**Kick-off: synchronous servo motor with holding brake and absolute encoder**

A builder of machining centres and gantry loaders wants a second source for the motor on its heavy feed and lifting axes. It buys on a frame contract, 2,000 motors a year, and its service crews swap motors on site. Ours must therefore fit existing mountings and cables.

**Duty**
- 55 N m at 2,000 rpm, 11.5 kW, continuous, from an inverter on 400 V mains.
- 220 N m for 2 s in every 20 s, with the axis near idle in between.
- Cogging below 0.3 N m, for smooth feeds.
- On loss of its 24 V supply (±10 %), the brake holds 70 N m without play.
- Position known at power-up over at least 3,000 turns.
- 4,000 N across the middle of the shaft end at up to 200 rpm, with 20,000 h of bearing life.

**Surroundings**
- Air from 0 to 40 °C, with coolant mist and chips: IP64 with cables plugged, no fan and no coolant supply.

**Fits**
- Flange to IEC 60072 FF215: 192 mm square, spigot 180 j6, four M12 bolts on a 215 mm circle.
- Shaft end 38 k6 x 80 mm, key 10 x 8 x 70 mm, centre thread M12.
- Power and brake share one plug with an M40 x 1.5 coupling and 36 A power contacts. The drive link is an RJ45 plug in a sealed push-pull hood.

**Limits**
- 660 mm from shaft tip to rear, 60 mm above the flange square on the connector side, 75 kg. It must hang from a hoist at two points.

**Cost:** works cost of €1,500 or less.

We turn, mill, grind, wind, press, weld, paint and assemble. Regular suppliers cover casting, forging, extrusion, moulding in plastic and rubber, sheet metal, sintering, gear cutting, heat treatment and circuit boards.

**Design reasoning**

## What 55 N m without a fan asks

Power is 55 x 209.4 rad/s = 11.5 kW. I plan for 25 A, with some to spare; that needs about 11,500 / (1.73 x 25) = 266 V before winding losses and suits a 400 V inverter. Peak torque should take about 90 A. Over 2 s in 20 that is 90 x √0.1 = 28.5 A rms, below the plug's 36 A.

The 192 mm square leaves room for a 176 mm stator in an 8 mm wall. With a 112 mm bore and a 280 mm stack, the shear at the bore is 55 / (2π x 0.056² x 0.28) = 10 kPa rated and 40 kPa at peak. The rated figure is modest, yet in still air it is likely to leave the encoder too hot.

## Five choices that set the layout

| Choice | Taken | Alternative | Why it loses |
|---|---|---|---|
| Rotor | Magnets on the surface | Induction cage | 3 % slip would put 0.35 kW of heat in the rotor, where it leaves worst |
| Stack | 280 mm | 200 mm | 1.4 times the ampere-turns, so twice the copper heat per slot length |
| Body | Extruded aluminium | Cast iron, or cast aluminium | Iron, shields included, adds about 20 kg and breaks the 75 kg limit. A 381 mm casting with 1° of draft tapers 6.7 mm a side in an 8 mm wall |
| Brake | Permanent magnets, armature on a flat spring | Spring-applied disc on a spline | The spline has play |
| Fixed bearing | Rear, beside brake and encoder | Front | Housing outgrows shaft by 11e-6 x 423 x 80 K = 0.37 mm, most of a 0.5 mm brake gap |

## Smooth torque from one rotor sheet

The rotor has eight poles. Its 64 neodymium tiles are 5 mm thick in the middle and lie in pockets under a 0.5 mm glass-fibre bandage. From magnet to tooth is 1.5 mm, of which 1.0 mm is free air. At 2,000 rpm a tile pulls outward with 0.037 kg x 0.052 m x 209.4² = 84 N.

With 48 slots, cogging repeats every 7.5°. Eight rows of tiles are therefore skewed in four steps of 1.875°, up and back in a V that cancels end thrust. One sheet with two sets of rod holes, used either face up, gives all four steps. The cost aim decides this: one stamping die, not four.

The stator is 0.3 mm larger than its housing bore. At 120 °C, 0.1 mm is left. That presses with about 2.8 MPa, the core's own give included, and, at a friction of 0.1, holds 0.1 x 2.8e6 x 0.155 m² x 0.088 m = 3,800 N m.

## A brake that closes when the current stops

Four sector magnets pull the armature on to two steel poles with an estimated 6,500 N. Less the spring's 920 N, at a friction of 0.28 and a mean radius of 53 mm, it holds 5,580 x 0.28 x 0.053 = 83 N m; I count on 80.

The coil takes 39 W at 24 V: 1.625 A x 850 turns = 1,380 ampere-turns, which cancel the field. At low voltage and a hot coil an estimated 620 N of pull remains, and the spring still overcomes it.

The rear shield carries both brake and rear bearing. The brake pole's spigot clamps the bearing's outer ring against a 6 mm shoulder, so its four M8 screws are limited to 18 N m. A chosen shim sets the gap.

## 4,000 N on the shaft end

The load acts 80.5 mm ahead of the front bearing's centre, and the bearings are 423 mm apart. The front one carries 4,000 x 503.5 / 423 = 4,760 N, or 4,860 N with its share of the rotor. A 6209 rated at about 33 kN gives (33 / 4.86)³ = 313 million turns, or 26,000 h at 200 rpm with a full grease film. It floats against a wave spring. A 6207 is fixed at the rear.

The shaft's weakest loaded section is the inner end of the output keyway: 30 MPa in bending and 22 MPa in torsion, or 48 MPa combined. Normalised C45 of this thickness yields at about 305 MPa. The bending reverses with every turn: notch factors of about 2.5 in bending and 1.5 in torsion make it 94 MPa, against a fatigue strength of about 200 MPa.

## Electronics on a hot motor

The rear shield may reach 120 °C. The sensor board therefore sits in a module on a 6 mm bakelite insulator, held by stainless screws; I expect about 80 °C inside. The encoder cannot be moved away, since it is driven by the shaft. It sits in a well in the rear shield, so its cover adds only 18 mm of length. Still air can't keep this shield cool enough to touch, so it carries a hot-surface sign on the side where the plugs are drawn.

## Pieces at 2,000 a year

| Pieces | Material | Process | What it asks of the shape |
|---|---|---|---|
| Housing | Aluminium 6063-T6 | Extruded, bored | One section throughout, screw bosses in the corners |
| Front and rear shields | Aluminium A356 | Gravity die cast, turned | Draft; bearing seat and register cut in one chucking |
| Encoder cover, connector shell, module case | Aluminium A380 | Die cast, machined | Draft, cored pockets |
| Stator sheets; rotor sheets | M400-50A, 0.5 mm; DC01, 2.5 mm | Stamped | Flat, one outline each |
| Shaft | C45 | Turned, ground | Steps falling from one collar |
| Seal carrier, end plates, brake hub, centring ring | Aluminium 6061-T6 | Turned | Round |
| Securing rings; socket sleeve | Stainless 304; brass | Turned | Round |
| Brake poles, armature | Steel S235 | Turned, faces case-hardened and ground | Flat rubbing faces |
| Brake spring; lug; module lid | Spring steel; S235; aluminium 5052 | Laser-cut | Flat |
| Slot liners, wedges | PPSU | Cut from profile | Constant section |
| Brake guard | Phenolic laminate | Sawn tube | Plain tube |
| Insulator; caps | Bakelite; LDPE | Moulded | Draft |
| Gaskets | FKM | Die cut | Flat |
| Sensor board | FR4 | Etched, populated | Two sockets facing the lid |

A €20,000 casting tool spread over five years costs €2 a motor, so die casting suits the cost aim.

## Bought parts and leads

I buy the encoder (absolute over 4,096 turns), bearings, seals, magnets, contacts and insert, eyebolt and fasteners. The coil groups and the brake coil are wound in-house from bought wire.

No cable crosses the turning joint. Three phase leads rise through a lined opening in the housing, with enough loop to be drawn out through the connector's nose and crimped. The earth lead ends on its own screw. A laminate tube keeps leads off the armature.

## Building it from the rear

1. Wind and impregnate the stator; shrink it into the heated housing.
2. Build and balance the rotor; press on the rear shield with bearing and brake; check the gap; fit the guard.
3. Slide this unit in from the rear. The rotor's securing rings clear the bore by 0.7 mm a side.
4. Fit front shield, seal carrier, encoder and cover, then connector and module. The front shield's screws pass through the flange's own bolt holes.

For service, two jacking threads lift the encoder cover off its O-ring. The encoder is held by one M5 and two M4 screws.

## Check against the brief

| Target | Verdict |
|---|---|
| 55 N m at 2,000 rpm, 11.5 kW, 40 °C air | Missed as drawn. The encoder may reach 112 to 128 °C against its limit of 115 °C; this is the main risk to the rating. A longer stack and thinner stator sheet must cut the heat, and also make up for the friction of the rear bearing's rubbing seals; how much of the 64 mm and 10 kg still free this takes is to be worked out |
| 220 N m, 2 s in 20 | Not shown for heat: 28.5 A rms suits the 36 A contacts, but four times the torque for a tenth of the time puts about 4² x 0.1 = 1.6 times the copper heat of 55 N m into the winding. The longer stack must be sized for this duty too, and then tested |
| Cogging below 0.3 N m | To be tested; estimate 0.1 N m |
| Brake 70 N m, no play, 24 V ±10 % | To be tested; estimate 80 N m, less with oil on the faces, which could drop a lifting axis. The rear bearing therefore has rubbing FKM seals, which keep its oil in. The manual has the drive load the closed brake to 70 N m, the axis's own weight included, at every start and at least once a day, with the axis at its lower end; if the shaft turns, the axis stays down until the motor is changed |
| 3,000 turns absolute | Met, 4,096 |
| 4,000 N at 200 rpm, 20,000 h | Missed as drawn. The basic rating life is 26,000 h, but at 200 rpm and 115 to 135 °C the grease film is so thin that, to ISO 281, well under half of it is left. The front bearing needs a much higher load rating; its size is to be worked out with this film. Grease life at this heat is to be tested. At 2,000 rpm this load would leave about 2,600 h |
| IP64 | To be tested, with both cables plugged |
| Flange, shaft end, plugs | Met for flange (192 mm square, spigot 180 mm, 14 mm holes on 215 mm), shaft end (38 x 80 mm, key 10 x 8 x 70 mm, M12) and the M40 x 1.5 thread; the push-pull hood's fit on the module's nose is to be tested. The buyer has yet to be asked for its power plug's pin layout and its drive link's protocol |
| 660 mm long | Met, 596 mm |
| 60 mm above the square | Met, 52 mm at the power cap's flange and 49.5 mm at the connector shell |
| 75 kg | Met, 65 kg: the pieces make 63.5 kg, leads, resin and paint the rest |
| Two lifting points | To be tested on one hook: eyebolt in front, lug at the rear. The manual allows slings up to 45° from upright; each end is then pulled up, and along the shaft, with up to 340 N. A ring set across the shaft could give way and drop the motor, so the eyebolt stands 22 mm behind the flange face, where its ring has room to lie in line with the sling. An M8 to DIN 580 bears at least 95 kg that way, more than the whole motor. The lug's neck, 31 mm wide and 8 mm thick, has 31 x 8² / 6 = 331 mm³ and bends with 340 x 29 / 331 = 30 MPa. At 4 mm it would be 119 MPa, where a fourfold margin on the 360 MPa of S235 allows 90 |
| €1,500 | Not costed; pieces, bought parts and hours must be added up before release. The extruded housing, single rotor sheet and die castings serve it |

The longer stack, thinner stator sheet and stronger front bearing asked for above aren't in the model that follows; it can't be released without them.

design.py (build123d, millimetres) builds the pieces and their assembly, and ends with product, the parts list, where each made piece names the folder of its shop programs. Its other words: bodies: what moves as one, the first standing still; joins: how the copies of a body hold; joints: a tree, each at 0 in the pose drawn; holds_by: the pair that keeps a setting, or hand, or load; stops: copies that meet at the end of a range; cables: drawn only; order: each copy with the way it comes from, and how far; show: about six seconds of the product at work; bends: pressed aside as the other moves; yearly: how many are made in a year; spec: the ratings, loads, sizes and flows of such a product; drives: what moves each axis. Part 1 of 3:

FILE: design.py
"""Permanent-magnet synchronous servo motor: 192 flange, 8 poles, 55 N m at 2000 rpm, holding brake, absolute encoder.

Round pieces are built about their own Z, which becomes the shaft's axis; their Y is up.
A size that ends in _AT is a distance behind the flange face.
"""
from math import atan, cos, degrees, pi, radians, sin, sqrt, tan

from build123d import *


# ---- Body
SIDE, CORNER = 192, 23
HALF = SIDE / 2
HOUSING_AT, REAR_AT, REAR_FACE_AT = 71, 452, 498
HOUSING_L, REAR_L = REAR_AT - HOUSING_AT, REAR_FACE_AT - REAR_AT
LEAD = 0.5  # lead-in chamfer
PLAY, SHIELD_PLAY = 0.04, 0.09  # of a register, taken off the spigot
CLEAR = {2.5: 3, 3: 3.4, 4: 4.5, 5: 5.5, 8: 9}  # clearance holes, ISO 273
CORD, GROOVE_W, GROOVE_DEEP = 1.5, 2.2, 1.2  # O-rings and their grooves
GASKET_T, GASKET_GAP = 1, 0.8  # flat gaskets, free and squeezed

# ---- Front shield; flange IEC 60072 FF215 (IM B5), spigot 180 j6
FLANGE_T, BOLT_CIRCLE, BOLT_HOLE = 13, 215, 14
SPIGOT_D, SPIGOT_H = 180, 4
DISH_MOUTH_D, DISH_RIM_D, DISH_FLOOR_D, DISH_RIM_AT, DISH_AT = 166, 162, 146, 4, 12
RELIEF_END_AT, RELIEF_FLAT, RELIEF_R = 57, 76, 3
RELIEF_DRAFT = 1
BOLT_SEAT_D, BOLT_SEAT_SWEEP, BOLT_SEAT_H, BOLT_SEAT_STEP = 25, 80, 5, 0.5  # flat seats for ISO 7089 M12 washers
TIE_SEAT_AT, TIE_THREAD = 62, 24
EYE_X, EYE_AT, EYE_BOSS_D, EYE_THREAD = 36, 22, 20, 15  # so far back, the ring stays behind the flange face
EYE_TURN, EYE_SHIM = -13, (8.4, EYE_BOSS_D, 0.5)  # the ring lies in line with a sling to one hook above the motor; the shim, chosen to size, sets it so
FRONT_REGISTER_D, REGISTER_L, GROOVE_FROM = 174, 6.5, 2
FRONT_ROOM_D, FRONT_WALL_AT, FRONT_HUB_D, CAST_R, CAST_DRAFT = 167, 20, 102, 4, 2
FRONT_BEARING = (45, 85, 19)  # 6209 C3, floating
FRONT_BEARING_AT, WAVE_ROOM, FRONT_SEAT_D = 31, 3, 85.02  # seat H7
FRONT_HUB_END_AT = FRONT_BEARING_AT + FRONT_BEARING[2] + 1
WAVE_D, WAVE_BORE, WAVE_T, WAVES, WAVE_PRESS = 84, 74, 1, 4, 0.2

# ---- Seal carrier
CARRIER_D, CARRIER_AT, CARRIER_EDGE, CARRIER_STEP_D, CARRIER_STEP = 108, 4, 2.5, 72, 1.5
CARRIER_CIRCLE, CARRIER_SCREWS, CARRIER_SINK_D, CARRIER_SINK, CARRIER_THREAD = 90, 8, 10, 4.5, 10
CARRIER_PILOT_D, CARRIER_PILOT_L, CARRIER_BORE = 74, REGISTER_L, 52
CARRIER_T = DISH_AT - CARRIER_AT
SEAL, SEAL_AT = (45, 62, 7), 7.5  # DIN 3760 A

# ---- Stator
STACK_AT, STACK_L = 78, 280
STATOR_SHEET_T = 0.5
ROTOR_SHEET_T = 2.5  # the rotor's flux is steady, so one plain sheet does for five laminations of 0.5
STACK_END_AT, STATOR_COUNT, ROTOR_COUNT = STACK_AT + STACK_L, round(STACK_L / STATOR_SHEET_T), round(STACK_L / ROTOR_SHEET_T)
STACK_MIDDLE = STACK_AT + STACK_L / 2
STATOR_D, STATOR_BORE, SLOTS = 176, 112, 48
STATOR_SHRINK = 0.3  # it goes into the housing at 150 C; at 120 C all through, 0.1 is left and holds over 3000 N m
BOND = 0.06  # the play of a bonded seat
SLOT_MOUTH, SLOT_LIP_R, SLOT_TOP_R, SLOT_FLOOR_R, SLOT_TOP_W, SLOT_FLOOR_W = 2.2, 57, 58, 78, 4.2, 6.8
SLOT_PITCH = 360 / SLOTS
SLOT_SLOPE = (SLOT_FLOOR_W - SLOT_TOP_W) / 2 / (SLOT_FLOOR_R - SLOT_TOP_R)
LINER_T = 0.5
LINER_R, LINER_OVER, WEDGE_R = 0.5, 3, 60
SLOT_PLAY = 0.08  # all round liner and wedge, so that they slide in; the resin fills it
COILS, COIL_SLOTS = 12, (-3.5, -2.5, 2.5, 3.5)  # two concentric coils a group, spans of 5 and 7 slots
HEAD_FROM, SHORT_HEAD_H, LONG_HEAD_H, HEAD_TIER_R, HEAD_R, HEAD_ROUND = 4, 19, 30, 68, 79.5, 3
HEAD_BORE_R, HEAD_GAP, PAPER_T, LACING_T, LACING_TURN = WEDGE_R + 0.1, 0.5, 0.25, 0.3, 2.4
SENSOR_D, SENSOR_L = 3, 12
LEAD_R, LINK_R = 82, 85  # where the phase leads and the links between coil groups lie

# ---- Housing, inside
EXTRUDED_BORE, REAR_REGISTER_D, HOUSING_WALL, VOID_R = 171, 177, 3.5, 1.5
TIE_BOSS_R, TIE_WEB, SIDE_WEB, TOP_WEB = 8, 3.5, 52, 84
OPENING, OPENING_R, EARTH_Y, PAD_THREAD = (28, 40), 9, 33, 8.5
EDGING_T, EDGING_L = 1.2, 10  # the strip that lines the opening
TAG_T, TAG_REACH, TAG_H, WASHER_T = 1, 7, 10, 0.5  # under the earth screw

# ---- Shaft; end DIN 748 38 k6 x 80, key DIN 6885 A 10 x 8 x 70, centre DIN 332 M12
END_D, END_L, CENTRE_THREAD, CENTRE_THREAD_L = 38, 80, 12, 28
KEY_W, KEY_H, KEY_L, KEYWAY_DEEP = 10, 8, 70, 5
COLLAR_D, SEAT_D, HUB_SEAT_D, TIGHT = 56, 50, 36, 0.02
KEYWAY_W = KEY_W - TIGHT  # P9
BEARING_TIGHT, HUB_SHRINK = 0.01, 0.06  # bearing seats k5; the aluminium hub keeps 0.02 at 110 C
HUB_KEY_L, HUB_KEY_AT, HUB_KEYWAY = 40, 420, 3.3
REAR_BEARING, REAR_BEARING_AT = (35, 72, 17), 455  # 6207 C3, fixed
REAR_BEARING_END_AT = REAR_BEARING_AT + REAR_BEARING[2]
SHIM = (35.2, 45, 0.5)  # DIN 988, chosen to size: one sets the brake's gap, one takes up the play at the circlip
CLIP_AT, CLIP_GROOVE_D, CLIP_GROOVE_W, CLIP_T = REAR_BEARING_END_AT + SHIM[2], 33, 1.6, 1.5  # DIN 471
CLIP_GROOVE_AT = CLIP_AT + CLIP_T - CLIP_GROOVE_W
SHAFT_END_AT, TAPER_D, TAPER, TAPER_L, TAPER_THREAD_L = 477, 9.25, 0.1, 12, 26  # encoder taper 1:10

# ---- Rotor
POLES, ROTOR_D, ROTOR_AF, ROTOR_SHRINK = 8, 107, 99, 0.08
WINDOW, WINDOW_R = [(28, 10), (34, 12.5), (46.5, 5)], 2  # under each pole, where little flux runs: reach and half width
RODS, ROD_CIRCLE, ROD_HOLE, ROD_L = 4, 86, 5.3, 305
MAGNET_D, MAGNET_W, MAGNET_L, MAGNET_PLAY = 109, 35, 35, 0.2
SKEW_STEP = SLOT_PITCH / 4  # four steps across one slot pitch cancel the cogging, and their V the end thrust
ROW_SKEWS = [(step - 1.5) * SKEW_STEP for step in (0, 1, 2, 3, 3, 2, 1, 0)]
PLATE_T, PLATE_LAND, PLATE_L, PLATE_STEP_D, PLATE_RIM_BORE = 6, 2, 15, 107.6, 100
BANDAGE_T, BANDAGE_OVER, RING_FROM, RING_T = 0.5, 13, 5, 1

# ---- Brake
# The magnets draw the armature on to the poles, where it holds 80 N m. The coil cancels their field, and the spring lifts it off:
# at 24 V +-10 %, from -5 C up to the heat of rated duty.
BRAKE_D, BRAKE_L, BRAKE_GAP, BRAKE_CIRCLE, BRAKE_SCREWS = 148, 46, 0.5, 104, 4
POLE_FLANGE_D, POLE_FLANGE_T, POLE_CORE_D, POLE_BORE, POLE_SPIGOT_BORE = 142, 12, 84, 54, 63
POLE_CLEAR = 0.2  # the flange stands off the shield, so that the screws, at 18 N m, clamp the bearing's outer ring under the spigot
POLE_PLAY = 0.2  # of the spigot, which moves a little in the quench
POLE_SPIGOT_L = REAR_BEARING_AT - REAR_AT + POLE_CLEAR
INNER_POLE_EDGE, OUTER_POLE_EDGE, FACE_CASE = 2, 1.5, 0.3  # the rubbing faces are case-hardened and ground
BRAKE_MAGNET_BORE, BRAKE_MAGNET_T, BRAKE_MAGNET_GAP, POLE_BASE_T, POLE_RIM_BORE = 92, 2.5, 10, 8, 130
POLE_BASE_BORE = 88  # the gap to the core, kept even by an aluminium ring, takes the magnets' flux while the coil is on
POLE_BOND = 0.1  # the poles are bonded face down on a flat plate, so that both faces lie in one plane, and then screwed together
POLE_CUP_L = BRAKE_L - POLE_FLANGE_T - BRAKE_MAGNET_T - POLE_BOND
POLE_SCREWS, POLE_SCREW_CIRCLE, POLE_SINK_D, POLE_SINK = 4, 118, 10, 6
DOWEL_D, DOWEL_L, DOWEL_TURN, DOWEL_HOLE = 5, 16, 20, 5.2
BRAKE_COIL_L, BRAKE_LEAD_D, BRAKE_LEAD_Z, COIL_NOTCH = 22.5, 6, 20, 4
ARMATURE_D, ARMATURE_T, ARMATURE_PLAY = 144, 11, 0.2
SPRING_T, SPRING_BORE, SPRING_CIRCLE, SPRING_SCREWS, HEAD_HOLE = 0.8, 78, 94, 4, 11
SPRING_PRESS = 0.5  # the hub's stop holds the armature so far off the flat spring, which pulls it back with 320 N, and 920 N from the poles
HUB_D, HUB_T, HUB_STOP_D, HUB_SLEEVE_D, HUB_NOSE_D, HUB_NOSE_L = 110, 8, 74, 52, 47, 4
GUARD_D, GUARD_BORE, GUARD_L, GUARD_SEAT_L = 150, 146, 26, 10  # a tube that keeps the leads off the armature
COUPLER = (6, 8, 20)  # the plug and socket in the temperature sensor's lead
POLE_AT = REAR_AT - POLE_CLEAR - BRAKE_L
ARMATURE_AT = POLE_AT - BRAKE_GAP - ARMATURE_T
SPRING_AT = ARMATURE_AT - SPRING_PRESS - SPRING_T
HUB_AT = SPRING_AT - HUB_T
HUB_L = REAR_BEARING_AT - SHIM[2] - HUB_AT

# ---- Rear shield, cover and encoder, inside and rear
REAR_ROOM_D, REAR_HUB_D, REAR_WALL, REAR_RIB, REAR_SHOULDER_D = 168, 134, 7, 12, 65
WELL_D, WELL_AT, WELL_SEAT_D, WELL_SEAT_L = 121, 478, 124, 7
REAR_EDGE, REAR_TIE_SINK, CABLE_HOLE, CABLE_AT = 2, 9, 12, 480
COVER_SIDE, COVER_CORNER_R, COVER_H, COVER_BORE, COVER_WALL, COVER_R, COVER_RIB = 130, 10, 18, 117, 2.5, 2.5, 2.5
COVER_SPIGOT_L, COVER_CIRCLE, COVER_SINK_D, COVER_SINK, COVER_THREAD = 6, 140, 10, 6, 12
COVER_BOSS_D, COVER_POCKET_R = 12.5, 1.5
JACKING_CIRCLE, JACKING_BOSS_D = 162, 9  # two M5 threads force the cover off its O-ring
ENCODER_D, ENCODER_AT, ENCODER_L, ENCODER_SHAFT_D, ENCODER_SEAT_AT, DISC_D, DISC_AT = 56, 482, 29, 12, 503, 40, 492
COUPLING_D, COUPLING_T, COUPLING_CIRCLE, COUPLING_TURN, COUPLING_THREAD = 64.8, 0.6, 86, 135, 9
ENCODER_SOCKET, ENCODER_SOCKET_AT = (12, 7, 14), 492

# ---- Lifting lug
LUG_T, LUG_EYE, LUG_EYE_D, LUG_R, LUG_SLOPE = 8, (-75, 117), 20, 18, 43
LUG_FOOT_Y, LUG_HEEL_X, LUG_SCREWS, LUG_THREAD = 72, -68, [(-58, 83), (-40, 83)], 18

# ---- Power connector, size 1.5, coupling thread M40 x 1.5
POWER_AT, SHELL_FOOT, SHELL_FOOT_T, SHELL_R, SHELL_AXIS_H = 402, (76, 86), 8, 22.5, 27
SHELL_SCREWS, SHELL_SINK_D, SHELL_SINK = (63, 72), 8, 3
SHELL_WALL, SHELL_NOSE_WALL, SHELL_BOSS_R, SHELL_BOSS_Z, DIE_DRAFT = 3.5, 19, 21, 13.5, 1.5
SHELL_CHANNEL = 50  # takes the gasket, so that the screws clamp metal on metal
SHELL_END = SHELL_FOOT[1] / 2
SOCKET_THREAD, SOCKET_PITCH, SOCKET_L, SOCKET_COLLAR_D, SOCKET_COLLAR_T = 40, 1.5, 19, 42, 2
SOCKET_TAIL, SOCKET_TAIL_L, SOCKET_RELIEF, SOCKET_MOUTH_D, SOCKET_FLOOR, LOCK_SCREW_Z = 36, 11, 2.5, 35, 4, 7
SOCKET_TAPPED = SOCKET_TAIL_L + 1.5 * SOCKET_PITCH
INSERT_D, INSERT_PLAY, INSERT_COLLAR_D, INSERT_SEAT, INSERT_RIB_D, INSERT_FACE = 30, 0.1, 34, 16, 4, 2
PIN_CIRCLE, POWER_PIN_D, BRAKE_PIN_D, PIN_TIGHT, PIN_TIP, PIN_TAIL, BARREL_L = 18, 3.6, 2, 0.09, 16, 16, 7
EARTH_AHEAD = 2  # the earth makes first and breaks last
PIN_SUNK, TOWER_H, TOWER_WALL = 5, 4, 1.2  # 13 of creepage between any two contacts, IEC 60664-1 for 630 V
PHASE_PIN_TURNS, EARTH_PIN_TURN, BRAKE_PIN_TURNS = (180, 120, 0), 60, (245, 295)
CAP_L, CAP_FLANGE_D, CAP_FLANGE_T, CAP_WALL, CAP_DIMPLE_D, CAP_DIMPLE, CAP_DRAFT = 24, 50, 2, 1.5, 26, 3, 0.6
CAP_GRIP = 0.25  # both soft caps are stretched on by so much

# ---- Sensor module with its RJ45 socket
MODULE_AT, MODULE_HALF, MODULE_WALL, MODULE_R, LID_T = 477, 13, 2, 3.5, 3
MODULE_RIM = MODULE_HALF - LID_T - GASKET_GAP
MODULE_OUTLINE = [(-10, 7), (60, 7), (59, 19), (55, 42), (51, 46), (-10, 46)]
MODULE_X, MODULE_FOOT, MODULE_FOOT_T, MODULE_NECK = 38, (34, 42), 4, 14
MODULE_SCREWS, MODULE_THREAD = (24, 32.5), 7
FOOT_RECESS_D, FOOT_GASKET_BORE, LID_STOP_D = 22, 14, 4.2  # recess and stops set the gaskets' squeeze
INSULATOR_T, INSULATOR_R, INSULATOR_SUNK, INSULATOR_PLAY = 6, 6, 5, 0.5  # it lies in a recess under the foot, and keeps the motor's heat from the board
INSULATOR_Y = HALF - INSULATOR_SUNK
LID_SCREWS, BOARD_SCREWS, BOSS_D, BOSS_THREAD = [(-5.3, 11.7), (55, 11.7), (49, 41.3), (14.5, 41.3)], [(-4.4, 20), (39, 40.2)], 5.6, 6
BOARD_Z, BOARD_T, BOARD_HOLE = 6, 1.6, 2.7
BOARD_OUTLINE = [(-7.6, 15.4), (53.5, 15.4), (53.5, 20), (50.5, 37.6), (42.5, 37.6), (42.5, 43.4), (18.3, 43.4), (18.3, 37.6), (7.8, 37.6), (7.8, 43.4), (-7.6, 43.4)]
BOARD_SLIDE = 3  # the board is lowered so far back, and then pushed forward with its jack into the nose
JACK_PEG_X, JACK_PEG_D, JACK_PEG_PITCH = -2.6, 3.25, 11.43  # the RJ45 jack's pegs
PASSAGE_D, PASSAGE_Y, PASSAGE_Z = 10, 10, 2.5  # the way of cables and plugs through foot and neck
ENCODER_PLUG_X, SENSOR_PLUG_X, PLUG_Y, PLUG_Z = 41, 32, BOARD_OUTLINE[0][1], BOARD_Z + 0.5  # on the lid's side of the board
NOSE_Y, NOSE_Z, NOSE, NOSE_R, NOSE_L, NOSE_WINDOW = 33.5, -2, (22, 20), 3.5, 6.5, (17.4, 15.4)
# The cable's sealed push-pull hood, of the kind in IEC 61076-3-106, slides over an O-ring and latches in the groove behind it
NOSE_CORD, NOSE_GROOVE_W, NOSE_GROOVE_DEEP, NOSE_CATCH_Z, NOSE_SEAL_Z = 1, 1.4, 0.8, 0.8, 3.4
NOSE_GROOVE, NOSE_GROOVE_R = [size - 2 * NOSE_GROOVE_DEEP for size in NOSE], NOSE_R - NOSE_GROOVE_DEEP
NOSE_ROOT, CASE_DRAFT, BLEND_R, FOOT_STOCK, FOOT_SPOT_D = 1.8, 1, 1.5, 0.8, 6
SIGNAL_CAP_L, SIGNAL_CAP_GAP, SIGNAL_CAP_TAB = 13, 0.5, (1.5, 8, 6)

# ---- Rating plate, left blank
PLATE_SIZE, PLATE_CENTRE = (73, 25, 0.5), (111, 137)
SIGN_D, SIGN_AT = 40, 474  # the hot-surface sign, on the rear shield


def polar(r, angle):
    return r * cos(radians(angle)), r * sin(radians(angle))


def on_circle(d, count, start=0):
    return [polar(d / 2, start + 360 * k / count) for k in range(count)]


def on_corners(size, x=0, y=0):
    return [(x + i * size[0] / 2, y + j * size[1] / 2) for i, j in ((1, 1), (-1, 1), (-1, -1), (1, -1))]


def slope(length, angle):
    return length * tan(radians(angle))


def chamfered(corners):
    """The points (diameter, z) of a turned outline whose corners are (diameter, z) or (diameter, z, chamfer)."""
    points = []
    for k, (d, z, *size) in enumerate(corners):
        if not size:
            points.append((d, z))
            continue
        for other in (corners[k - 1], corners[(k + 1) % len(corners)]):
            share = size[0] / sqrt((other[0] - d) ** 2 / 4 + (other[1] - z) ** 2)
            points.append((d + (other[0] - d) * share, z + (other[1] - z) * share))
    return points


def half_section(corners, rounds=(), radius=0):
    """The sketch to revolve about Z; the corners listed in rounds get the radius."""
    with BuildSketch(Plane.XZ) as sketch:
        with BuildLine():
            Polyline([(d / 2, z) for d, z in chamfered(corners)], close=True)
        make_face()
        if rounds:
            fillet([v for v in sketch.vertices() if any(abs(v.X - d / 2) + abs(v.Y - z) < 1e-4 for d, z in rounds)], radius)
    return sketch.sketch


def ring_section(bore, d, z0, z1):
    return half_section([(bore, z0), (d, z0), (d, z1), (bore, z1)])


def seal_groove(d, z):
    return ring_section(d - 2 * GROOVE_DEEP, d + 2, z, z + GROOVE_W)


def octagon(side, corner, z=0):
    with BuildSketch(Plane.XY.offset(z)) as sketch:
        Rectangle(side, side)
        chamfer(sketch.vertices(), corner)
    return sketch.sketch


def plane_up(y, z=0):
    """A plane on top of a round piece: its x runs across, its y toward the shaft end."""
    return Plane((0, y, z), x_dir=(1, 0, 0), z_dir=(0, 1, 0))


def holes(plane, places, d, depth):
    """Blind holes from the plane inward."""
    with BuildSketch(plane) as sketch:
        with Locations(*places):
            Circle(d / 2)
    return Part(extrude(sketch.sketch, -depth, mode=Mode.PRIVATE).solids())


def facing_front(z):
    return Plane((0, 0, z), x_dir=(1, 0, 0), z_dir=(0, 0, -1))


TIE_PLACES = on_circle(BOLT_CIRCLE, 4, 45)


# ======== Housing, shields and cover

def housing_profile():
    """The extruded section: a tube inside an octagon, with two voids and a screw boss in each corner."""
    with BuildSketch() as voids:
        add(octagon(SIDE, CORNER))
        offset(amount=-HOUSING_WALL, kind=Kind.INTERSECTION)
        Circle(REAR_REGISTER_D / 2 + HOUSING_WALL, mode=Mode.SUBTRACT)
        Rectangle(SIDE_WEB, SIDE, mode=Mode.SUBTRACT)
        Rectangle(SIDE, SIDE_WEB, mode=Mode.SUBTRACT)
        Rectangle(TOP_WEB, SIDE, align=(Align.CENTER, Align.MIN), mode=Mode.SUBTRACT)
        with PolarLocations(BOLT_CIRCLE / 2, 4, 45):
            Circle(TIE_BOSS_R, mode=Mode.SUBTRACT)
            Rectangle(SIDE / 3, TIE_WEB, mode=Mode.SUBTRACT)
            Rectangle(SIDE / 6, 2 * TIE_BOSS_R - 2, align=(Align.MIN, Align.CENTER), mode=Mode.SUBTRACT)
        offset(amount=-VOID_R, kind=Kind.INTERSECTION)
        offset(amount=VOID_R)
    with BuildSketch() as profile:
        add(octagon(SIDE, CORNER))
        Circle(EXTRUDED_BORE / 2, mode=Mode.SUBTRACT)
        add(voids.sketch, mode=Mode.SUBTRACT)
    return profile.sketch


HOUSING_BORE = [(FRONT_REGISTER_D + 2, 0), (FRONT_REGISTER_D, 1.5), (FRONT_REGISTER_D, STACK_AT - HOUSING_AT), (STATOR_D, STACK_AT - HOUSING_AT),
                (STATOR_D, STACK_END_AT - HOUSING_AT + 1), (REAR_REGISTER_D, STACK_END_AT - HOUSING_AT + 3),
                (REAR_REGISTER_D, HOUSING_L - 1.5), (REAR_REGISTER_D + 2, HOUSING_L)]
PAD_PLACES = on_corners(SHELL_SCREWS[::-1])


def make_housing():
    # A maker gives both registers their last cut once the stator is shrunk in
    with BuildPart() as housing:
        extrude(housing_profile(), HOUSING_L)
        revolve(half_section([(0, 0), *HOUSING_BORE, (0, HOUSING_L)]), Axis.Z, mode=Mode.SUBTRACT)
        for end in (facing_front(0), Plane.XY.offset(HOUSING_L)):
            add(holes(end, TIE_PLACES, 8, TIE_THREAD), mode=Mode.SUBTRACT)
        pad = plane_up(HALF, POWER_AT - HOUSING_AT)
        with BuildSketch(pad):
            RectangleRounded(OPENING[1], OPENING[0], OPENING_R)
        extrude(amount=-HALF / 4, mode=Mode.SUBTRACT)
        add(holes(pad, [*PAD_PLACES, (EARTH_Y, 0)], 4, PAD_THREAD), mode=Mode.SUBTRACT)
    return housing.part


def corner_reliefs():
    """The four pockets behind the flange that take the mounting bolts."""
    floor, depth, back = (HALF + RELIEF_FLAT / 2) / sqrt(2), 30, FLANGE_T + BOLT_SEAT_STEP
    lean = slope(depth, RELIEF_DRAFT)
    with BuildPart() as reliefs:
        for turn in range(45, 360, 90):
            with BuildSketch(Plane.XZ.rotated((0, 0, turn))) as side:
                Polygon((floor, back + lean), (floor + depth, back), (floor + depth, RELIEF_END_AT + lean / 2), (floor, RELIEF_END_AT - lean / 2), align=None)
                fillet(side.vertices().group_by(Axis.X)[0], RELIEF_R)
            extrude(amount=HALF / 2, both=True)
        with BuildSketch(plane_up(HALF, EYE_AT)):  # the boss under the eyebolt's collar
            with Locations((EYE_X, 0)):
                Circle(EYE_BOSS_D / 2)
        extrude(amount=-EYE_BOSS_D, mode=Mode.SUBTRACT)
    return reliefs.part


def front_room():
    """The cast room round the bearing hub that takes the front winding head."""
    top = HOUSING_AT + REGISTER_L + 2
    floor = [(FRONT_HUB_D + 2 * slope(FRONT_HUB_END_AT - FRONT_WALL_AT, CAST_DRAFT), FRONT_WALL_AT), (FRONT_ROOM_D - 2 * slope(top - FRONT_WALL_AT, DIE_DRAFT), FRONT_WALL_AT)]
    return half_section([(FRONT_HUB_D, FRONT_HUB_END_AT), *floor, (FRONT_ROOM_D, top), (FRONT_HUB_D - 2 * slope(top - FRONT_HUB_END_AT, CAST_DRAFT), top)], floor, CAST_R)


FRONT_OUTSIDE = [(SPIGOT_D, 0), (SPIGOT_D, -SPIGOT_H, LEAD)]
FRONT_DISH = [(DISH_MOUTH_D, -SPIGOT_H, LEAD), (DISH_RIM_D, DISH_RIM_AT), (DISH_FLOOR_D, DISH_AT), (CARRIER_PILOT_D, DISH_AT, LEAD), (CARRIER_PILOT_D, FRONT_BEARING_AT - WAVE_ROOM)]
FRONT_SEAT = [(FRONT_SEAT_D, FRONT_BEARING_AT - WAVE_ROOM), (FRONT_SEAT_D, FRONT_HUB_END_AT, 1), (FRONT_HUB_D + 4, FRONT_HUB_END_AT)]
BOLT_SEAT_CIRCLE = BOLT_CIRCLE - BOLT_SEAT_D + BOLT_SEAT_SWEEP
FRONT_REGISTER = [(FRONT_REGISTER_D - SHIELD_PLAY, HOUSING_AT + REGISTER_L, LEAD), (FRONT_REGISTER_D - SHIELD_PLAY, HOUSING_AT)]


def make_front_shield():
    with BuildPart() as shield:
        extrude(octagon(SIDE, CORNER), HOUSING_AT)
        add(corner_reliefs(), mode=Mode.SUBTRACT)
        add(holes(facing_front(FLANGE_T), on_circle(BOLT_SEAT_CIRCLE, 4, 45), BOLT_SEAT_SWEEP, BOLT_SEAT_H), mode=Mode.SUBTRACT)
        revolve(half_section([(0, 0), *FRONT_OUTSIDE, (0, -SPIGOT_H)]), Axis.Z)
        revolve(half_section([(0, HOUSING_AT + REGISTER_L), *FRONT_REGISTER, (0, HOUSING_AT)]), Axis.Z)
        revolve(front_room(), Axis.Z, mode=Mode.SUBTRACT)
        top = HOUSING_AT + REGISTER_L
        revolve(half_section([(0, -SPIGOT_H), (SPIGOT_D - 4, -SPIGOT_H - 1), (SPIGOT_D - 4, -SPIGOT_H), *FRONT_DISH, *FRONT_SEAT, (FRONT_HUB_D + 4, top), (0, top)]), Axis.Z, mode=Mode.SUBTRACT)
        revolve(seal_groove(FRONT_REGISTER_D, HOUSING_AT + GROOVE_FROM), Axis.Z, mode=Mode.SUBTRACT)
        add(holes(facing_front(0), TIE_PLACES, BOLT_HOLE, TIE_SEAT_AT), mode=Mode.SUBTRACT)
        add(holes(facing_front(0), TIE_PLACES, CLEAR[8], HOUSING_AT), mode=Mode.SUBTRACT)
        add(holes(facing_front(DISH_AT), on_circle(CARRIER_CIRCLE, CARRIER_SCREWS), 5, CARRIER_THREAD), mode=Mode.SUBTRACT)
        add(holes(plane_up(HALF, EYE_AT), [(EYE_X, 0)], 8, EYE_THREAD), mode=Mode.SUBTRACT)
    return shield.part


# z = 0 is the carrier's outer face
CARRIER_OUTSIDE = [(CARRIER_D, 0, CARRIER_EDGE), (CARRIER_D, CARRIER_T, LEAD), (CARRIER_PILOT_D - PLAY, CARRIER_T), (CARRIER_PILOT_D - PLAY, CARRIER_T + CARRIER_PILOT_L, LEAD)]
CARRIER_INSIDE = [(CARRIER_BORE, CARRIER_T + CARRIER_PILOT_L), (CARRIER_BORE, SEAL_AT + SEAL[2] - CARRIER_AT), (SEAL[1], SEAL_AT + SEAL[2] - CARRIER_AT),
                  (SEAL[1], CARRIER_STEP, 1), (CARRIER_STEP_D, CARRIER_STEP), (CARRIER_STEP_D, 0, LEAD)]


def make_seal_carrier():
    with BuildPart() as carrier:
        revolve(half_section(CARRIER_OUTSIDE + CARRIER_INSIDE), Axis.Z)
        revolve(seal_groove(CARRIER_PILOT_D, CARRIER_T + GROOVE_FROM), Axis.Z, mode=Mode.SUBTRACT)
        with Locations(facing_front(0)), PolarLocations(CARRIER_CIRCLE / 2, CARRIER_SCREWS):
            CounterBoreHole(CLEAR[5] / 2, CARRIER_SINK_D / 2, CARRIER_SINK)
    return carrier.part


def rear_pockets():
    """Four cast pockets between hub and outer wall, parted by ribs on the diagonals."""
    mouth, depth = -REGISTER_L - 2, REAR_L - REAR_WALL
    lean = 2 * slope(depth - mouth, CAST_DRAFT)
    floor = [(REAR_ROOM_D - lean, depth), (REAR_HUB_D + lean, depth)]
    with BuildPart() as pockets:
        revolve(half_section([(REAR_HUB_D, mouth), (REAR_ROOM_D, mouth), *floor], floor, CAST_R), Axis.Z)
        for turn in (45, 135):
            with BuildSketch(Plane.XZ.rotated((0, 0, turn))):
                Polygon((-REAR_RIB / 2 + lean / 2, mouth), (REAR_RIB / 2 - lean / 2, mouth), (REAR_RIB / 2, depth), (-REAR_RIB / 2, depth), align=None)
            extrude(amount=HALF, both=True, mode=Mode.SUBTRACT)
    return pockets.part


# z = 0 is the face that meets the housing and carries the brake
WELL_Z, REAR_SHOULDER_Z, REAR_SPIGOT_BORE = WELL_AT - REAR_AT, REAR_BEARING_END_AT - REAR_AT, REAR_ROOM_D + 2
REAR_REGISTER = [(REAR_REGISTER_D - SHIELD_PLAY, 0), (REAR_REGISTER_D - SHIELD_PLAY, -REGISTER_L, LEAD)]
REAR_SEAT = [(REAR_SPIGOT_BORE, -REGISTER_L), (REAR_SPIGOT_BORE, 0), (REAR_BEARING[1], 0, 1), (REAR_BEARING[1], REAR_SHOULDER_Z), (REAR_SHOULDER_D, REAR_SHOULDER_Z)]
REAR_WELL = [(REAR_SHOULDER_D, WELL_Z), (WELL_D, WELL_Z), (WELL_D, REAR_L - WELL_SEAT_L), (WELL_SEAT_D, REAR_L - WELL_SEAT_L), (WELL_SEAT_D, REAR_L - 1.5), (WELL_SEAT_D + 2, REAR_L)]
MODULE_PLACES = on_corners(MODULE_SCREWS, MODULE_X)
COVER_PLACES, COUPLING_PLACES, BRAKE_PLACES = on_circle(COVER_CIRCLE, 4, 45), on_circle(COUPLING_CIRCLE, 2, COUPLING_TURN), on_circle(BRAKE_CIRCLE, BRAKE_SCREWS)
DOWEL_PLACE, DOWEL_ROOM = polar(BRAKE_CIRCLE / 2, DOWEL_TURN), DOWEL_L / 2 + 1
RECESS_W, RECESS_R = MODULE_FOOT[0] + 2 * INSULATOR_PLAY, INSULATOR_R + INSULATOR_PLAY
RECESS_Z = MODULE_AT - REAR_AT - MODULE_FOOT[1] / 2 - INSULATOR_PLAY


def make_rear_shield():
    with BuildPart() as shield:
        extrude(octagon(SIDE, CORNER), REAR_L)
        chamfer(shield.edges().group_by(Axis.Z)[-1], REAR_EDGE)
        revolve(half_section([(0, 0), *REAR_REGISTER, (0, -REGISTER_L)]), Axis.Z)
        revolve(half_section([(0, -REGISTER_L), *REAR_SEAT, *REAR_WELL, (0, REAR_L)]), Axis.Z, mode=Mode.SUBTRACT)
        add(rear_pockets(), mode=Mode.SUBTRACT)
        revolve(seal_groove(REAR_REGISTER_D, -GROOVE_FROM - GROOVE_W), Axis.Z, mode=Mode.SUBTRACT)
        rear, well = Plane.XY.offset(REAR_L), Plane.XY.offset(WELL_Z)
        with Locations(rear), Locations(*TIE_PLACES):
            CounterBoreHole(CLEAR[8] / 2, BOLT_HOLE / 2, REAR_TIE_SINK)
        add(holes(well, BRAKE_PLACES, CLEAR[8], WELL_Z), mode=Mode.SUBTRACT)
        add(holes(Plane.XY.offset(DOWEL_ROOM), [DOWEL_PLACE], DOWEL_HOLE, DOWEL_ROOM), mode=Mode.SUBTRACT)
        add(holes(well, COUPLING_PLACES, 4, COUPLING_THREAD), mode=Mode.SUBTRACT)
        add(holes(rear, COVER_PLACES, 5, COVER_THREAD), mode=Mode.SUBTRACT)
        add(holes(rear, LUG_SCREWS, 8, LUG_THREAD), mode=Mode.SUBTRACT)
        with BuildSketch(plane_up(HALF, RECESS_Z)):  # the insulator's recess, open to the rear
            with Locations((MODULE_X, 0)):
                RectangleRounded(RECESS_W, REAR_L + RECESS_R, RECESS_R, align=(Align.CENTER, Align.MAX))
        extrude(amount=-INSULATOR_SUNK, mode=Mode.SUBTRACT)
        add(holes(plane_up(INSULATOR_Y, MODULE_AT - REAR_AT), MODULE_PLACES, 3, MODULE_THREAD), mode=Mode.SUBTRACT)
        add(holes(plane_up(HALF, CABLE_AT - REAR_AT), [(MODULE_X, 0)], CABLE_HOLE, HALF - MODULE_X), mode=Mode.SUBTRACT)
    return shield.part


def cover_room(mouth):
    top = COVER_H - COVER_WALL
    floor = (COVER_BORE - 2 * slope(top, CAST_DRAFT), top)
    return half_section([(0, mouth), (COVER_BORE - 2 * slope(mouth, CAST_DRAFT), mouth), floor, (0, top)], [floor], COVER_R)


def cover_body(bottom=0):
    lean = -slope(bottom, CAST_DRAFT)
    with BuildPart() as body:
        with BuildSketch(Plane.XY.offset(bottom)):
            RectangleRounded(COVER_SIDE + 2 * lean, COVER_SIDE + 2 * lean, COVER_CORNER_R + lean)
        extrude(amount=COVER_H - bottom, taper=CAST_DRAFT)
        fillet(body.edges().group_by(Axis.Z)[-1], COVER_R)
    return body.part


def cover_pockets():
    """They core out the corners from below, to both sides of the screws' bosses and their ribs."""
    with BuildPart() as pockets:
        with BuildSketch(Plane.XY.offset(-1)):
            RectangleRounded(*[COVER_SIDE - 2 * (COVER_WALL + COVER_POCKET_R)] * 2, COVER_CORNER_R - COVER_WALL - COVER_POCKET_R)
            Circle(WELL_SEAT_D / 2 + COVER_WALL + COVER_POCKET_R, mode=Mode.SUBTRACT)
            for turn in (45, 135):
                Rectangle(2 * COVER_SIDE, COVER_RIB + 2 * COVER_POCKET_R, rotation=turn, mode=Mode.SUBTRACT)
            for places, boss in ((COVER_PLACES, COVER_BOSS_D), (JACKING_PLACES, JACKING_BOSS_D)):
                with Locations(*places):
                    Circle(boss / 2 + COVER_POCKET_R, mode=Mode.SUBTRACT)
            offset(amount=COVER_POCKET_R)
        extrude(amount=COVER_H - COVER_WALL + 1, taper=CAST_DRAFT)
    return pockets.part


COVER_REGISTER = [(WELL_SEAT_D - SHIELD_PLAY, 0), (WELL_SEAT_D - SHIELD_PLAY, -COVER_SPIGOT_L, LEAD)]
JACKING_PLACES = on_circle(JACKING_CIRCLE, 2, 45)


def make_encoder_cover():
    with BuildPart() as cover:
        add(cover_body())
        add(cover_pockets(), mode=Mode.SUBTRACT)
        revolve(half_section([(0, 0), *COVER_REGISTER, (0, -COVER_SPIGOT_L)]), Axis.Z)
        revolve(cover_room(-COVER_SPIGOT_L), Axis.Z, mode=Mode.SUBTRACT)
        revolve(seal_groove(WELL_SEAT_D, -GROOVE_FROM - GROOVE_W), Axis.Z, mode=Mode.SUBTRACT)
        with Locations(Plane.XY.offset(COVER_H)):
            with Locations(*COVER_PLACES):
                CounterBoreHole(CLEAR[5] / 2, COVER_SINK_D / 2, COVER_SINK)
            with Locations(*JACKING_PLACES):
                Hole(5 / 2)
    return cover.part


def lug_outline():
    """An eye on an arm that leans out over the corner."""
    x, y = LUG_EYE
    upper, lower = polar(LUG_R, 90 - LUG_SLOPE), polar(LUG_R, 240)
    toe = x + upper[0] + (y + upper[1] - LUG_FOOT_Y) / tan(radians(LUG_SLOPE))
    knee = y + lower[1] - slope(LUG_HEEL_X - x - lower[0], 30)
    with BuildSketch() as outline:
        Polygon((x + lower[0], y + lower[1]), (LUG_HEEL_X, knee), (LUG_HEEL_X, LUG_FOOT_Y), (toe, LUG_FOOT_Y), (x + upper[0], y + upper[1]), align=None)
        fillet([v for v in outline.vertices() if v.Y < knee + 1], 4)
        with Locations(LUG_EYE):
            Circle(LUG_R)
    return outline.sketch


def make_lifting_lug():
    with BuildPart() as lug:
        extrude(lug_outline(), LUG_T)
        with Locations(LUG_EYE):
            Hole(LUG_EYE_D / 2)
        with Locations(*LUG_SCREWS):
            Hole(CLEAR[8] / 2)
    return lug.part


def make_rating_plate():
    with BuildPart() as plate:
        with BuildSketch():
            RectangleRounded(*PLATE_SIZE[:2], 1)
        extrude(amount=PLATE_SIZE[2])
    return plate.part


def make_hot_sign():
    with BuildPart() as sign:
        with BuildSketch() as outline:
            Polygon(*on_circle(SIGN_D, 3, 90), align=None)
            fillet(outline.vertices(), 2)
        extrude(amount=PLATE_SIZE[2])
    return sign.part


# ======== Stator

def both_sides(points):
    return [(r, -w) for r, w in points] + points[::-1]


def slot_half_width(r, inset=0):
    return SLOT_TOP_W / 2 + (r - SLOT_TOP_R) * SLOT_SLOPE - inset / cos(atan(SLOT_SLOPE))


def slot_flank(inset, end=None):
    """Lip, knee and end of a slot's flank, so far inside the liner's skin."""
    gap = SLOT_PLAY + inset
    knee = SLOT_TOP_R + gap * (sqrt(2) - 1) / (1 - SLOT_SLOPE)
    return [(SLOT_LIP_R + gap * sqrt(2), SLOT_MOUTH / 2), *[(r, slot_half_width(r, gap)) for r in (knee, end or SLOT_FLOOR_R - gap)]]


SLOT = both_sides([(STATOR_BORE / 2 - 1, SLOT_MOUTH / 2), (SLOT_LIP_R, SLOT_MOUTH / 2), (SLOT_TOP_R, SLOT_TOP_W / 2), (SLOT_FLOOR_R, SLOT_FLOOR_W / 2)])
WEDGE = both_sides(slot_flank(LINER_T + SLOT_PLAY, WEDGE_R))
LINER_L, BRIDGE_FROM = STACK_L + 2 * LINER_OVER, HEAD_FROM + 2


def make_stator_sheet():
    with BuildPart() as sheet:
        with BuildSketch():
            Circle((STATOR_D + STATOR_SHRINK) / 2)
            Circle(STATOR_BORE / 2, mode=Mode.SUBTRACT)
            with PolarLocations(0, SLOTS, SLOT_PITCH / 2):
                Polygon(*SLOT, align=None, mode=Mode.SUBTRACT)
        extrude(amount=STATOR_SHEET_T)
    return sheet.part


def make_slot_liner():
    """Its lips follow the tooth tips and lap over the wedge."""
    with BuildPart() as liner:
        for inset, mouth, mode in ((0, [], Mode.ADD), (LINER_T, [(SLOT_LIP_R, SLOT_MOUTH / 2)], Mode.SUBTRACT)):
            with BuildSketch() as fold:
                Polygon(*both_sides(mouth + slot_flank(inset)), align=None)
                fillet(fold.vertices().group_by(Axis.X)[-1], LINER_R + LINER_T - inset)
            extrude(amount=LINER_L, mode=mode)
    return liner.part


def make_slot_wedge():
    with BuildPart() as wedge:
        with BuildSketch():
            Polygon(*WEDGE, align=None)
        extrude(amount=LINER_L)
    return wedge.part


def make_coil_group():
    """The short head of each group lies behind the long heads of its neighbours; z = 0 is the stack's middle."""
    # Coils of 5 and 6 turns, eight wires of 1.0 in hand, as one body
    end, spare = STACK_L / 2, 0.35 * SLOT_PITCH

    def bundle(r0, r1, z0, z1, first, last):
        with BuildSketch(Plane.XZ.rotated((0, 0, first * SLOT_PITCH - spare))) as sketch:
            with Locations(((r0 + r1) / 2, (z0 + z1) / 2)):
                RectangleRounded(r1 - r0, abs(z1 - z0), HEAD_ROUND)
        return sketch.sketch, Axis.Z, (last - first) * SLOT_PITCH + 2 * spare

    with BuildPart() as coil:
        with BuildSketch(mode=Mode.PRIVATE) as side:
            Polygon(*both_sides([slot_flank(LINER_T, WEDGE_R)[-1], slot_flank(LINER_T)[-1]]), align=None)
            chamfer(side.vertices().group_by(Axis.X)[-1], LINER_R)
        with BuildSketch():
            with Locations(*[Rot(0, 0, slot * SLOT_PITCH) for slot in COIL_SLOTS]):
                add(side.sketch)
        extrude(amount=end + BRIDGE_FROM - HEAD_GAP, both=True)
        for pair in (COIL_SLOTS[:2], COIL_SLOTS[2:]):
            revolve(*bundle(HEAD_BORE_R, HEAD_R - 1, -end - HEAD_FROM, -end - SHORT_HEAD_H + 1, *pair))
            revolve(*bundle(HEAD_BORE_R, HEAD_TIER_R, end + HEAD_FROM, end + LONG_HEAD_H - 2, *pair))
        revolve(*bundle(HEAD_TIER_R + HEAD_GAP, HEAD_R, -end - BRIDGE_FROM, -end - SHORT_HEAD_H, COIL_SLOTS[0] - 0.1, COIL_SLOTS[-1] + 0.1))
        revolve(*bundle(HEAD_BORE_R + 0.4, HEAD_R, end + SHORT_HEAD_H + HEAD_GAP, end + LONG_HEAD_H, COIL_SLOTS[0] - 0.1, COIL_SLOTS[-1] + 0.1))
    return coil.part


def make_phase_separator():
    """Paper folded round a short head, with flaps between it and the two long heads that cross it; z = 0 is the stack's end."""
    spare, inner, outer = (HEAD_GAP - PAPER_T) / 2, (COIL_SLOTS[2] - 0.5) * SLOT_PITCH, (COIL_SLOTS[3] + 0.4) * SLOT_PITCH
    r, low, high = HEAD_TIER_R + HEAD_GAP - spare, BRIDGE_FROM - spare, SHORT_HEAD_H + spare
    head = [(HEAD_R, high), (r, high), (r, low), (HEAD_R, low)]
    with BuildPart() as paper:
        with BuildSketch(Plane.XZ.rotated((0, 0, -inner))):
            Polygon(*head, (HEAD_R, low - PAPER_T), (r - PAPER_T, low - PAPER_T), (r - PAPER_T, high + PAPER_T), (HEAD_R, high + PAPER_T), align=None)
        revolve(axis=Axis.Z, revolution_arc=2 * inner)
        for start in (-outer, inner):
            revolve(ring_section(2 * HEAD_BORE_R, 2 * HEAD_R, high, high + PAPER_T).rotate(Axis.Z, start), Axis.Z, outer - inner)
        for turn, top in ((-inner, high + PAPER_T), (0, LONG_HEAD_H), (inner, high + PAPER_T)):
            with BuildSketch(Plane.XZ.rotated((0, 0, turn))):
                Polygon(*head, (HEAD_R, 0), (HEAD_BORE_R, 0), (HEAD_BORE_R, top), (HEAD_R, top), align=None)
            extrude(amount=PAPER_T / 2, both=True)
    return paper.part


def make_head_lacing():
    """One stitch round all heads, through the gap over a tooth; z = 0 is the stack's end."""
    low = LINER_OVER - 0.5
    with BuildPart() as stitch:
        with BuildSketch(Plane.XZ.rotated((0, 0, -LACING_TURN / 2))):
            with Locations(((HEAD_BORE_R + HEAD_R) / 2, (low + LONG_HEAD_H) / 2)):
                for grow, mode in ((LACING_T, Mode.ADD), (0, Mode.SUBTRACT)):
                    RectangleRounded(HEAD_R - HEAD_BORE_R + 2 * grow, LONG_HEAD_H - low + 2 * grow, HEAD_ROUND + grow, mode=mode)
        revolve(axis=Axis.Z, revolution_arc=LACING_TURN)
    return stitch.part


def make_temperature_sensor():
    with BuildPart() as sensor:
        with BuildSketch():
            RectangleRounded(SENSOR_D, SENSOR_D, 0.5)
        extrude(amount=SENSOR_L)
    return sensor.part


# ======== Shaft and rotor

CENTRE_SINK_D, TAPER_SINK_D = CENTRE_THREAD + 2, TAPER_D - TAPER + 2 * slope(1, 30)  # 60 degree centres
COLLAR_AT, PLATE_AT = FRONT_BEARING_AT + FRONT_BEARING[2], STACK_AT - PLATE_T
FRONT_JOURNAL_D, REAR_JOURNAL_D, HUB_JOURNAL_D = FRONT_BEARING[0] + BEARING_TIGHT, REAR_BEARING[0] + BEARING_TIGHT, HUB_SEAT_D + HUB_SHRINK
SHAFT_FRONT = [(END_D + TIGHT / 2, -END_L, 1), (END_D + TIGHT / 2, 0), (FRONT_JOURNAL_D, 0, 1), (FRONT_JOURNAL_D, COLLAR_AT), (COLLAR_D, COLLAR_AT, LEAD)]
SHAFT_REAR = [(COLLAR_D, PLATE_AT, LEAD), (SEAT_D, PLATE_AT), (SEAT_D, HUB_AT, 1), (HUB_JOURNAL_D, HUB_AT), (HUB_JOURNAL_D, REAR_BEARING_AT - 1),
              (REAR_JOURNAL_D, REAR_BEARING_AT - 1), (REAR_JOURNAL_D, SHAFT_END_AT, 1)]
SHAFT_TAPER = [(TAPER_SINK_D, SHAFT_END_AT), (TAPER_D - TAPER, SHAFT_END_AT - 1), (TAPER_D - TAPER * TAPER_L, SHAFT_END_AT - TAPER_L)]
SHAFT_KEYWAYS = [(END_D, -END_L / 2, KEY_L), (HUB_SEAT_D, HUB_KEY_AT, HUB_KEY_L)]


def make_shaft():
    with BuildPart() as shaft:
        centre = [(0, CENTRE_THREAD_L - END_L), (CENTRE_THREAD, CENTRE_THREAD_L - END_L), (CENTRE_THREAD, slope(1, 60) - END_L), (CENTRE_SINK_D, -END_L)]
        screw = [(5, SHAFT_END_AT - TAPER_L), (5, SHAFT_END_AT - TAPER_THREAD_L), (0, SHAFT_END_AT - TAPER_THREAD_L)]
        revolve(half_section(centre + SHAFT_FRONT + SHAFT_REAR + SHAFT_TAPER + screw), Axis.Z)
        revolve(ring_section(CLIP_GROOVE_D, SEAT_D, CLIP_GROOVE_AT, CLIP_GROOVE_AT + CLIP_GROOVE_W), Axis.Z, mode=Mode.SUBTRACT)
        for d, middle, length in SHAFT_KEYWAYS:
            with BuildSketch(plane_up(d / 2 - KEYWAY_DEEP, middle)):
                SlotOverall(length, KEYWAY_W, rotation=90)
            extrude(amount=KEY_H, mode=Mode.SUBTRACT)
    return shaft.part


def make_key(length):
    with BuildPart() as key:
        with BuildSketch(plane_up(0)):
            SlotOverall(length, KEY_W, rotation=90)
        extrude(amount=KEY_H)
        chamfer(key.edges().group_by(Axis.Y)[-1], 0.4)
    return key.part


POLE_PITCH = 360 / POLES
ROD_PLACES = on_circle(ROD_CIRCLE, RODS, POLE_PITCH / 2)
SKEW_PLACES = [*on_circle(ROD_CIRCLE, RODS, (POLE_PITCH + SKEW_STEP) / 2), *on_circle(ROD_CIRCLE, RODS, 3 * (POLE_PITCH + SKEW_STEP) / 2)]


def make_rotor_sheet():
    """A pocket locates each tile. Either set of rod holes, with either face up, gives a row one of the four steps of skew."""
    with BuildSketch() as window:
        Polygon(*both_sides(WINDOW), align=None)
        fillet(window.vertices(), WINDOW_R)
    with BuildPart() as sheet:
        with BuildSketch():
            Circle(ROTOR_D / 2)
            with PolarLocations(ROTOR_AF / 2, POLES):
                Rectangle(ROTOR_D - ROTOR_AF, MAGNET_W + MAGNET_PLAY, align=(Align.MIN, Align.CENTER), mode=Mode.SUBTRACT)
            Circle((SEAT_D - ROTOR_SHRINK) / 2, mode=Mode.SUBTRACT)
            with PolarLocations(0, POLES):
                add(window.sketch, mode=Mode.SUBTRACT)
            with Locations(*SKEW_PLACES):
                Circle(ROD_HOLE / 2, mode=Mode.SUBTRACT)
        extrude(amount=ROTOR_SHEET_T)
    return sheet.part


def make_magnet():
    with BuildPart() as magnet:
        with BuildSketch():
            Circle(MAGNET_D / 2)
            with Locations((ROTOR_AF / 2, 0)):
                Rectangle(MAGNET_D, MAGNET_W, align=(Align.MIN, Align.CENTER), mode=Mode.INTERSECT)
        extrude(amount=MAGNET_L)
        chamfer(magnet.edges().filter_by(GeomType.CIRCLE), 0.3)
    return magnet.part


# z = 0 is the face on the stack
PLATE_OUTSIDE = [(MAGNET_D, 0), (MAGNET_D, PLATE_LAND), (PLATE_STEP_D, PLATE_LAND + 2), (PLATE_STEP_D, PLATE_L, LEAD)]
PLATE_INSIDE = [(PLATE_RIM_BORE, PLATE_L), (PLATE_RIM_BORE, PLATE_T), (SEAT_D + PLAY, PLATE_T, LEAD), (SEAT_D + PLAY, 0, LEAD)]


def make_end_plate():
    with BuildPart() as plate:
        revolve(half_section(PLATE_OUTSIDE + PLATE_INSIDE), Axis.Z)
        with Locations(*ROD_PLACES):
            Hole(CLEAR[5] / 2)
    return plate.part

def make_bandage():
    """z = 0 is the stack's middle."""
    end = [(MAGNET_D, PLATE_LAND), (PLATE_STEP_D, PLATE_LAND + 2), (PLATE_STEP_D, BANDAGE_OVER)]
    inside = [(d, -STACK_L / 2 - z) for d, z in end[::-1]] + [(d, STACK_L / 2 + z) for d, z in end]
    with BuildPart() as bandage:
        revolve(half_section(inside + [(d + 2 * BANDAGE_T, z) for d, z in inside[::-1]]), Axis.Z)
    return bandage.part


RING_BORE, RING_L = PLATE_STEP_D + 2 * BANDAGE_T + BOND, PLATE_L + RING_T - RING_FROM
RING_D = PLATE_STEP_D + 2 * (BANDAGE_T + RING_T)
RING_INSIDE = [(PLATE_RIM_BORE, RING_L), (PLATE_RIM_BORE, RING_L - RING_T), (RING_BORE, RING_L - RING_T), (RING_BORE, 0, 0.3)]


def make_securing_ring():
    with BuildPart() as ring:
        revolve(half_section([(RING_D, 0), (RING_D, RING_L), *RING_INSIDE]), Axis.Z)
    return ring.part


# ======== Brake

# z = 0 is the pole face
POLE_FLANGE_Z, POLE_BASE_Z = BRAKE_L - POLE_FLANGE_T, POLE_CUP_L - POLE_BASE_T
POLE_STEP_Z = POLE_FLANGE_Z - 1
INNER_POLE_FRONT = [(POLE_CORE_D, 0, LEAD), (POLE_CORE_D, POLE_STEP_Z), (BRAKE_MAGNET_BORE - 0.1, POLE_STEP_Z, 0.3), (BRAKE_MAGNET_BORE - 0.1, POLE_FLANGE_Z), (POLE_FLANGE_D, POLE_FLANGE_Z, LEAD)]
INNER_POLE_REAR = [(POLE_FLANGE_D, BRAKE_L, LEAD), (REAR_BEARING[1] - POLE_PLAY, BRAKE_L), (REAR_BEARING[1] - POLE_PLAY, BRAKE_L + POLE_SPIGOT_L, LEAD)]
INNER_POLE_INSIDE = [(POLE_SPIGOT_BORE, BRAKE_L + POLE_SPIGOT_L), (POLE_SPIGOT_BORE, BRAKE_L), (POLE_BORE, BRAKE_L), (POLE_BORE, 0, INNER_POLE_EDGE)]
POLE_SCREW_PLACES = on_circle(POLE_SCREW_CIRCLE, POLE_SCREWS, 180 / POLE_SCREWS)


def make_inner_pole():
    with BuildPart() as pole:
        revolve(half_section(INNER_POLE_FRONT + INNER_POLE_REAR + INNER_POLE_INSIDE), Axis.Z)
        with Locations(*BRAKE_PLACES):
            Hole(8 / 2)
        with Locations(Plane.XY.offset(BRAKE_L)), Locations(*POLE_SCREW_PLACES):
            CounterBoreHole(CLEAR[5] / 2, POLE_SINK_D / 2, POLE_SINK)
        add(holes(Plane.XY.offset(BRAKE_L), [DOWEL_PLACE], DOWEL_D, DOWEL_L / 2), mode=Mode.SUBTRACT)
    return pole.part


OUTER_POLE_OUTSIDE = [(GUARD_BORE - 0.2, 0, OUTER_POLE_EDGE), (GUARD_BORE - 0.2, GUARD_SEAT_L), (BRAKE_D, GUARD_SEAT_L), (BRAKE_D, POLE_CUP_L, LEAD)]
OUTER_POLE_INSIDE = [(POLE_BASE_BORE, POLE_CUP_L, LEAD), (POLE_BASE_BORE, POLE_BASE_Z), (POLE_RIM_BORE, POLE_BASE_Z), (POLE_RIM_BORE, 0, LEAD)]


def make_outer_pole():
    with BuildPart() as pole:
        revolve(half_section(OUTER_POLE_OUTSIDE + OUTER_POLE_INSIDE), Axis.Z)
        with Locations(*POLE_SCREW_PLACES):
            Hole(5 / 2)
        add(holes(plane_up(BRAKE_D / 2, BRAKE_LEAD_Z), [(0, 0)], BRAKE_LEAD_D, (BRAKE_D - POLE_RIM_BORE) / 2 + 1), mode=Mode.SUBTRACT)
    return pole.part


CENTRING_L = POLE_BASE_T + 1
CENTRING_RING = [(POLE_BASE_BORE - BOND, 0, LEAD), (POLE_BASE_BORE - BOND, CENTRING_L), (POLE_CORE_D + BOND, CENTRING_L), (POLE_CORE_D + BOND, 0)]


def make_centring_ring():
    with BuildPart() as ring:
        revolve(half_section(CENTRING_RING), Axis.Z)
    return ring.part


def make_ring(bore, d, length):
    """Shims, the brake's guard and the earth's washer."""
    with BuildPart() as ring:
        revolve(ring_section(bore, d, 0, length), Axis.Z)
    return ring.part


def make_brake_magnet():
    """A sector between two of the screws that join the poles."""
    with BuildPart() as magnet:
        with BuildSketch():
            Circle(POLE_FLANGE_D / 2)
            Circle(BRAKE_MAGNET_BORE / 2, mode=Mode.SUBTRACT)
            with Locations((BRAKE_MAGNET_GAP / 2, BRAKE_MAGNET_GAP / 2)):
                Rectangle(POLE_FLANGE_D, POLE_FLANGE_D, align=Align.MIN, mode=Mode.INTERSECT)
        extrude(amount=BRAKE_MAGNET_T)
    return magnet.part


def make_brake_coil():
    """Its leads leave from a notch at the back: they are threaded first, and drawn out as the coil goes in."""
    with BuildPart() as coil:
        revolve(ring_section(POLE_CORE_D + 0.1, POLE_RIM_BORE - 0.1, POLE_BASE_Z - BRAKE_COIL_L, POLE_BASE_Z), Axis.Z)
        with Locations((0, POLE_RIM_BORE / 2, POLE_BASE_Z)):
            Box(BRAKE_LEAD_D, 2 * COIL_NOTCH, 2 * (POLE_BASE_Z - BRAKE_LEAD_Z) + BRAKE_LEAD_D, mode=Mode.SUBTRACT)
    return coil.part


def make_sensor_coupler():
    """Plug and socket together, on their foot, which is bonded with epoxy."""
    with BuildPart() as coupler:
        with Locations((BRAKE_D / 2 + COUPLER[0], 0)):
            Box(COUPLER[0] + 1, *COUPLER[1:], align=(Align.MAX, Align.CENTER, Align.MIN))
        Cylinder(BRAKE_D / 2, 2 * COUPLER[2], mode=Mode.SUBTRACT)
    return coupler.part


HUB_SCREW_PLACES, ARMATURE_SCREW_PLACES = on_circle(SPRING_CIRCLE, SPRING_SCREWS, 180 / SPRING_SCREWS), on_circle(SPRING_CIRCLE, SPRING_SCREWS)


def make_armature():
    with BuildPart() as armature:
        revolve(half_section([(HUB_SLEEVE_D, 0, LEAD), (ARMATURE_D, 0, LEAD), (ARMATURE_D, ARMATURE_T, LEAD), (HUB_SLEEVE_D, ARMATURE_T, LEAD)]), Axis.Z)
        with Locations(*ARMATURE_SCREW_PLACES):
            Hole(5 / 2)
        with Locations(*HUB_SCREW_PLACES):
            Hole(HEAD_HOLE / 2)
    return armature.part
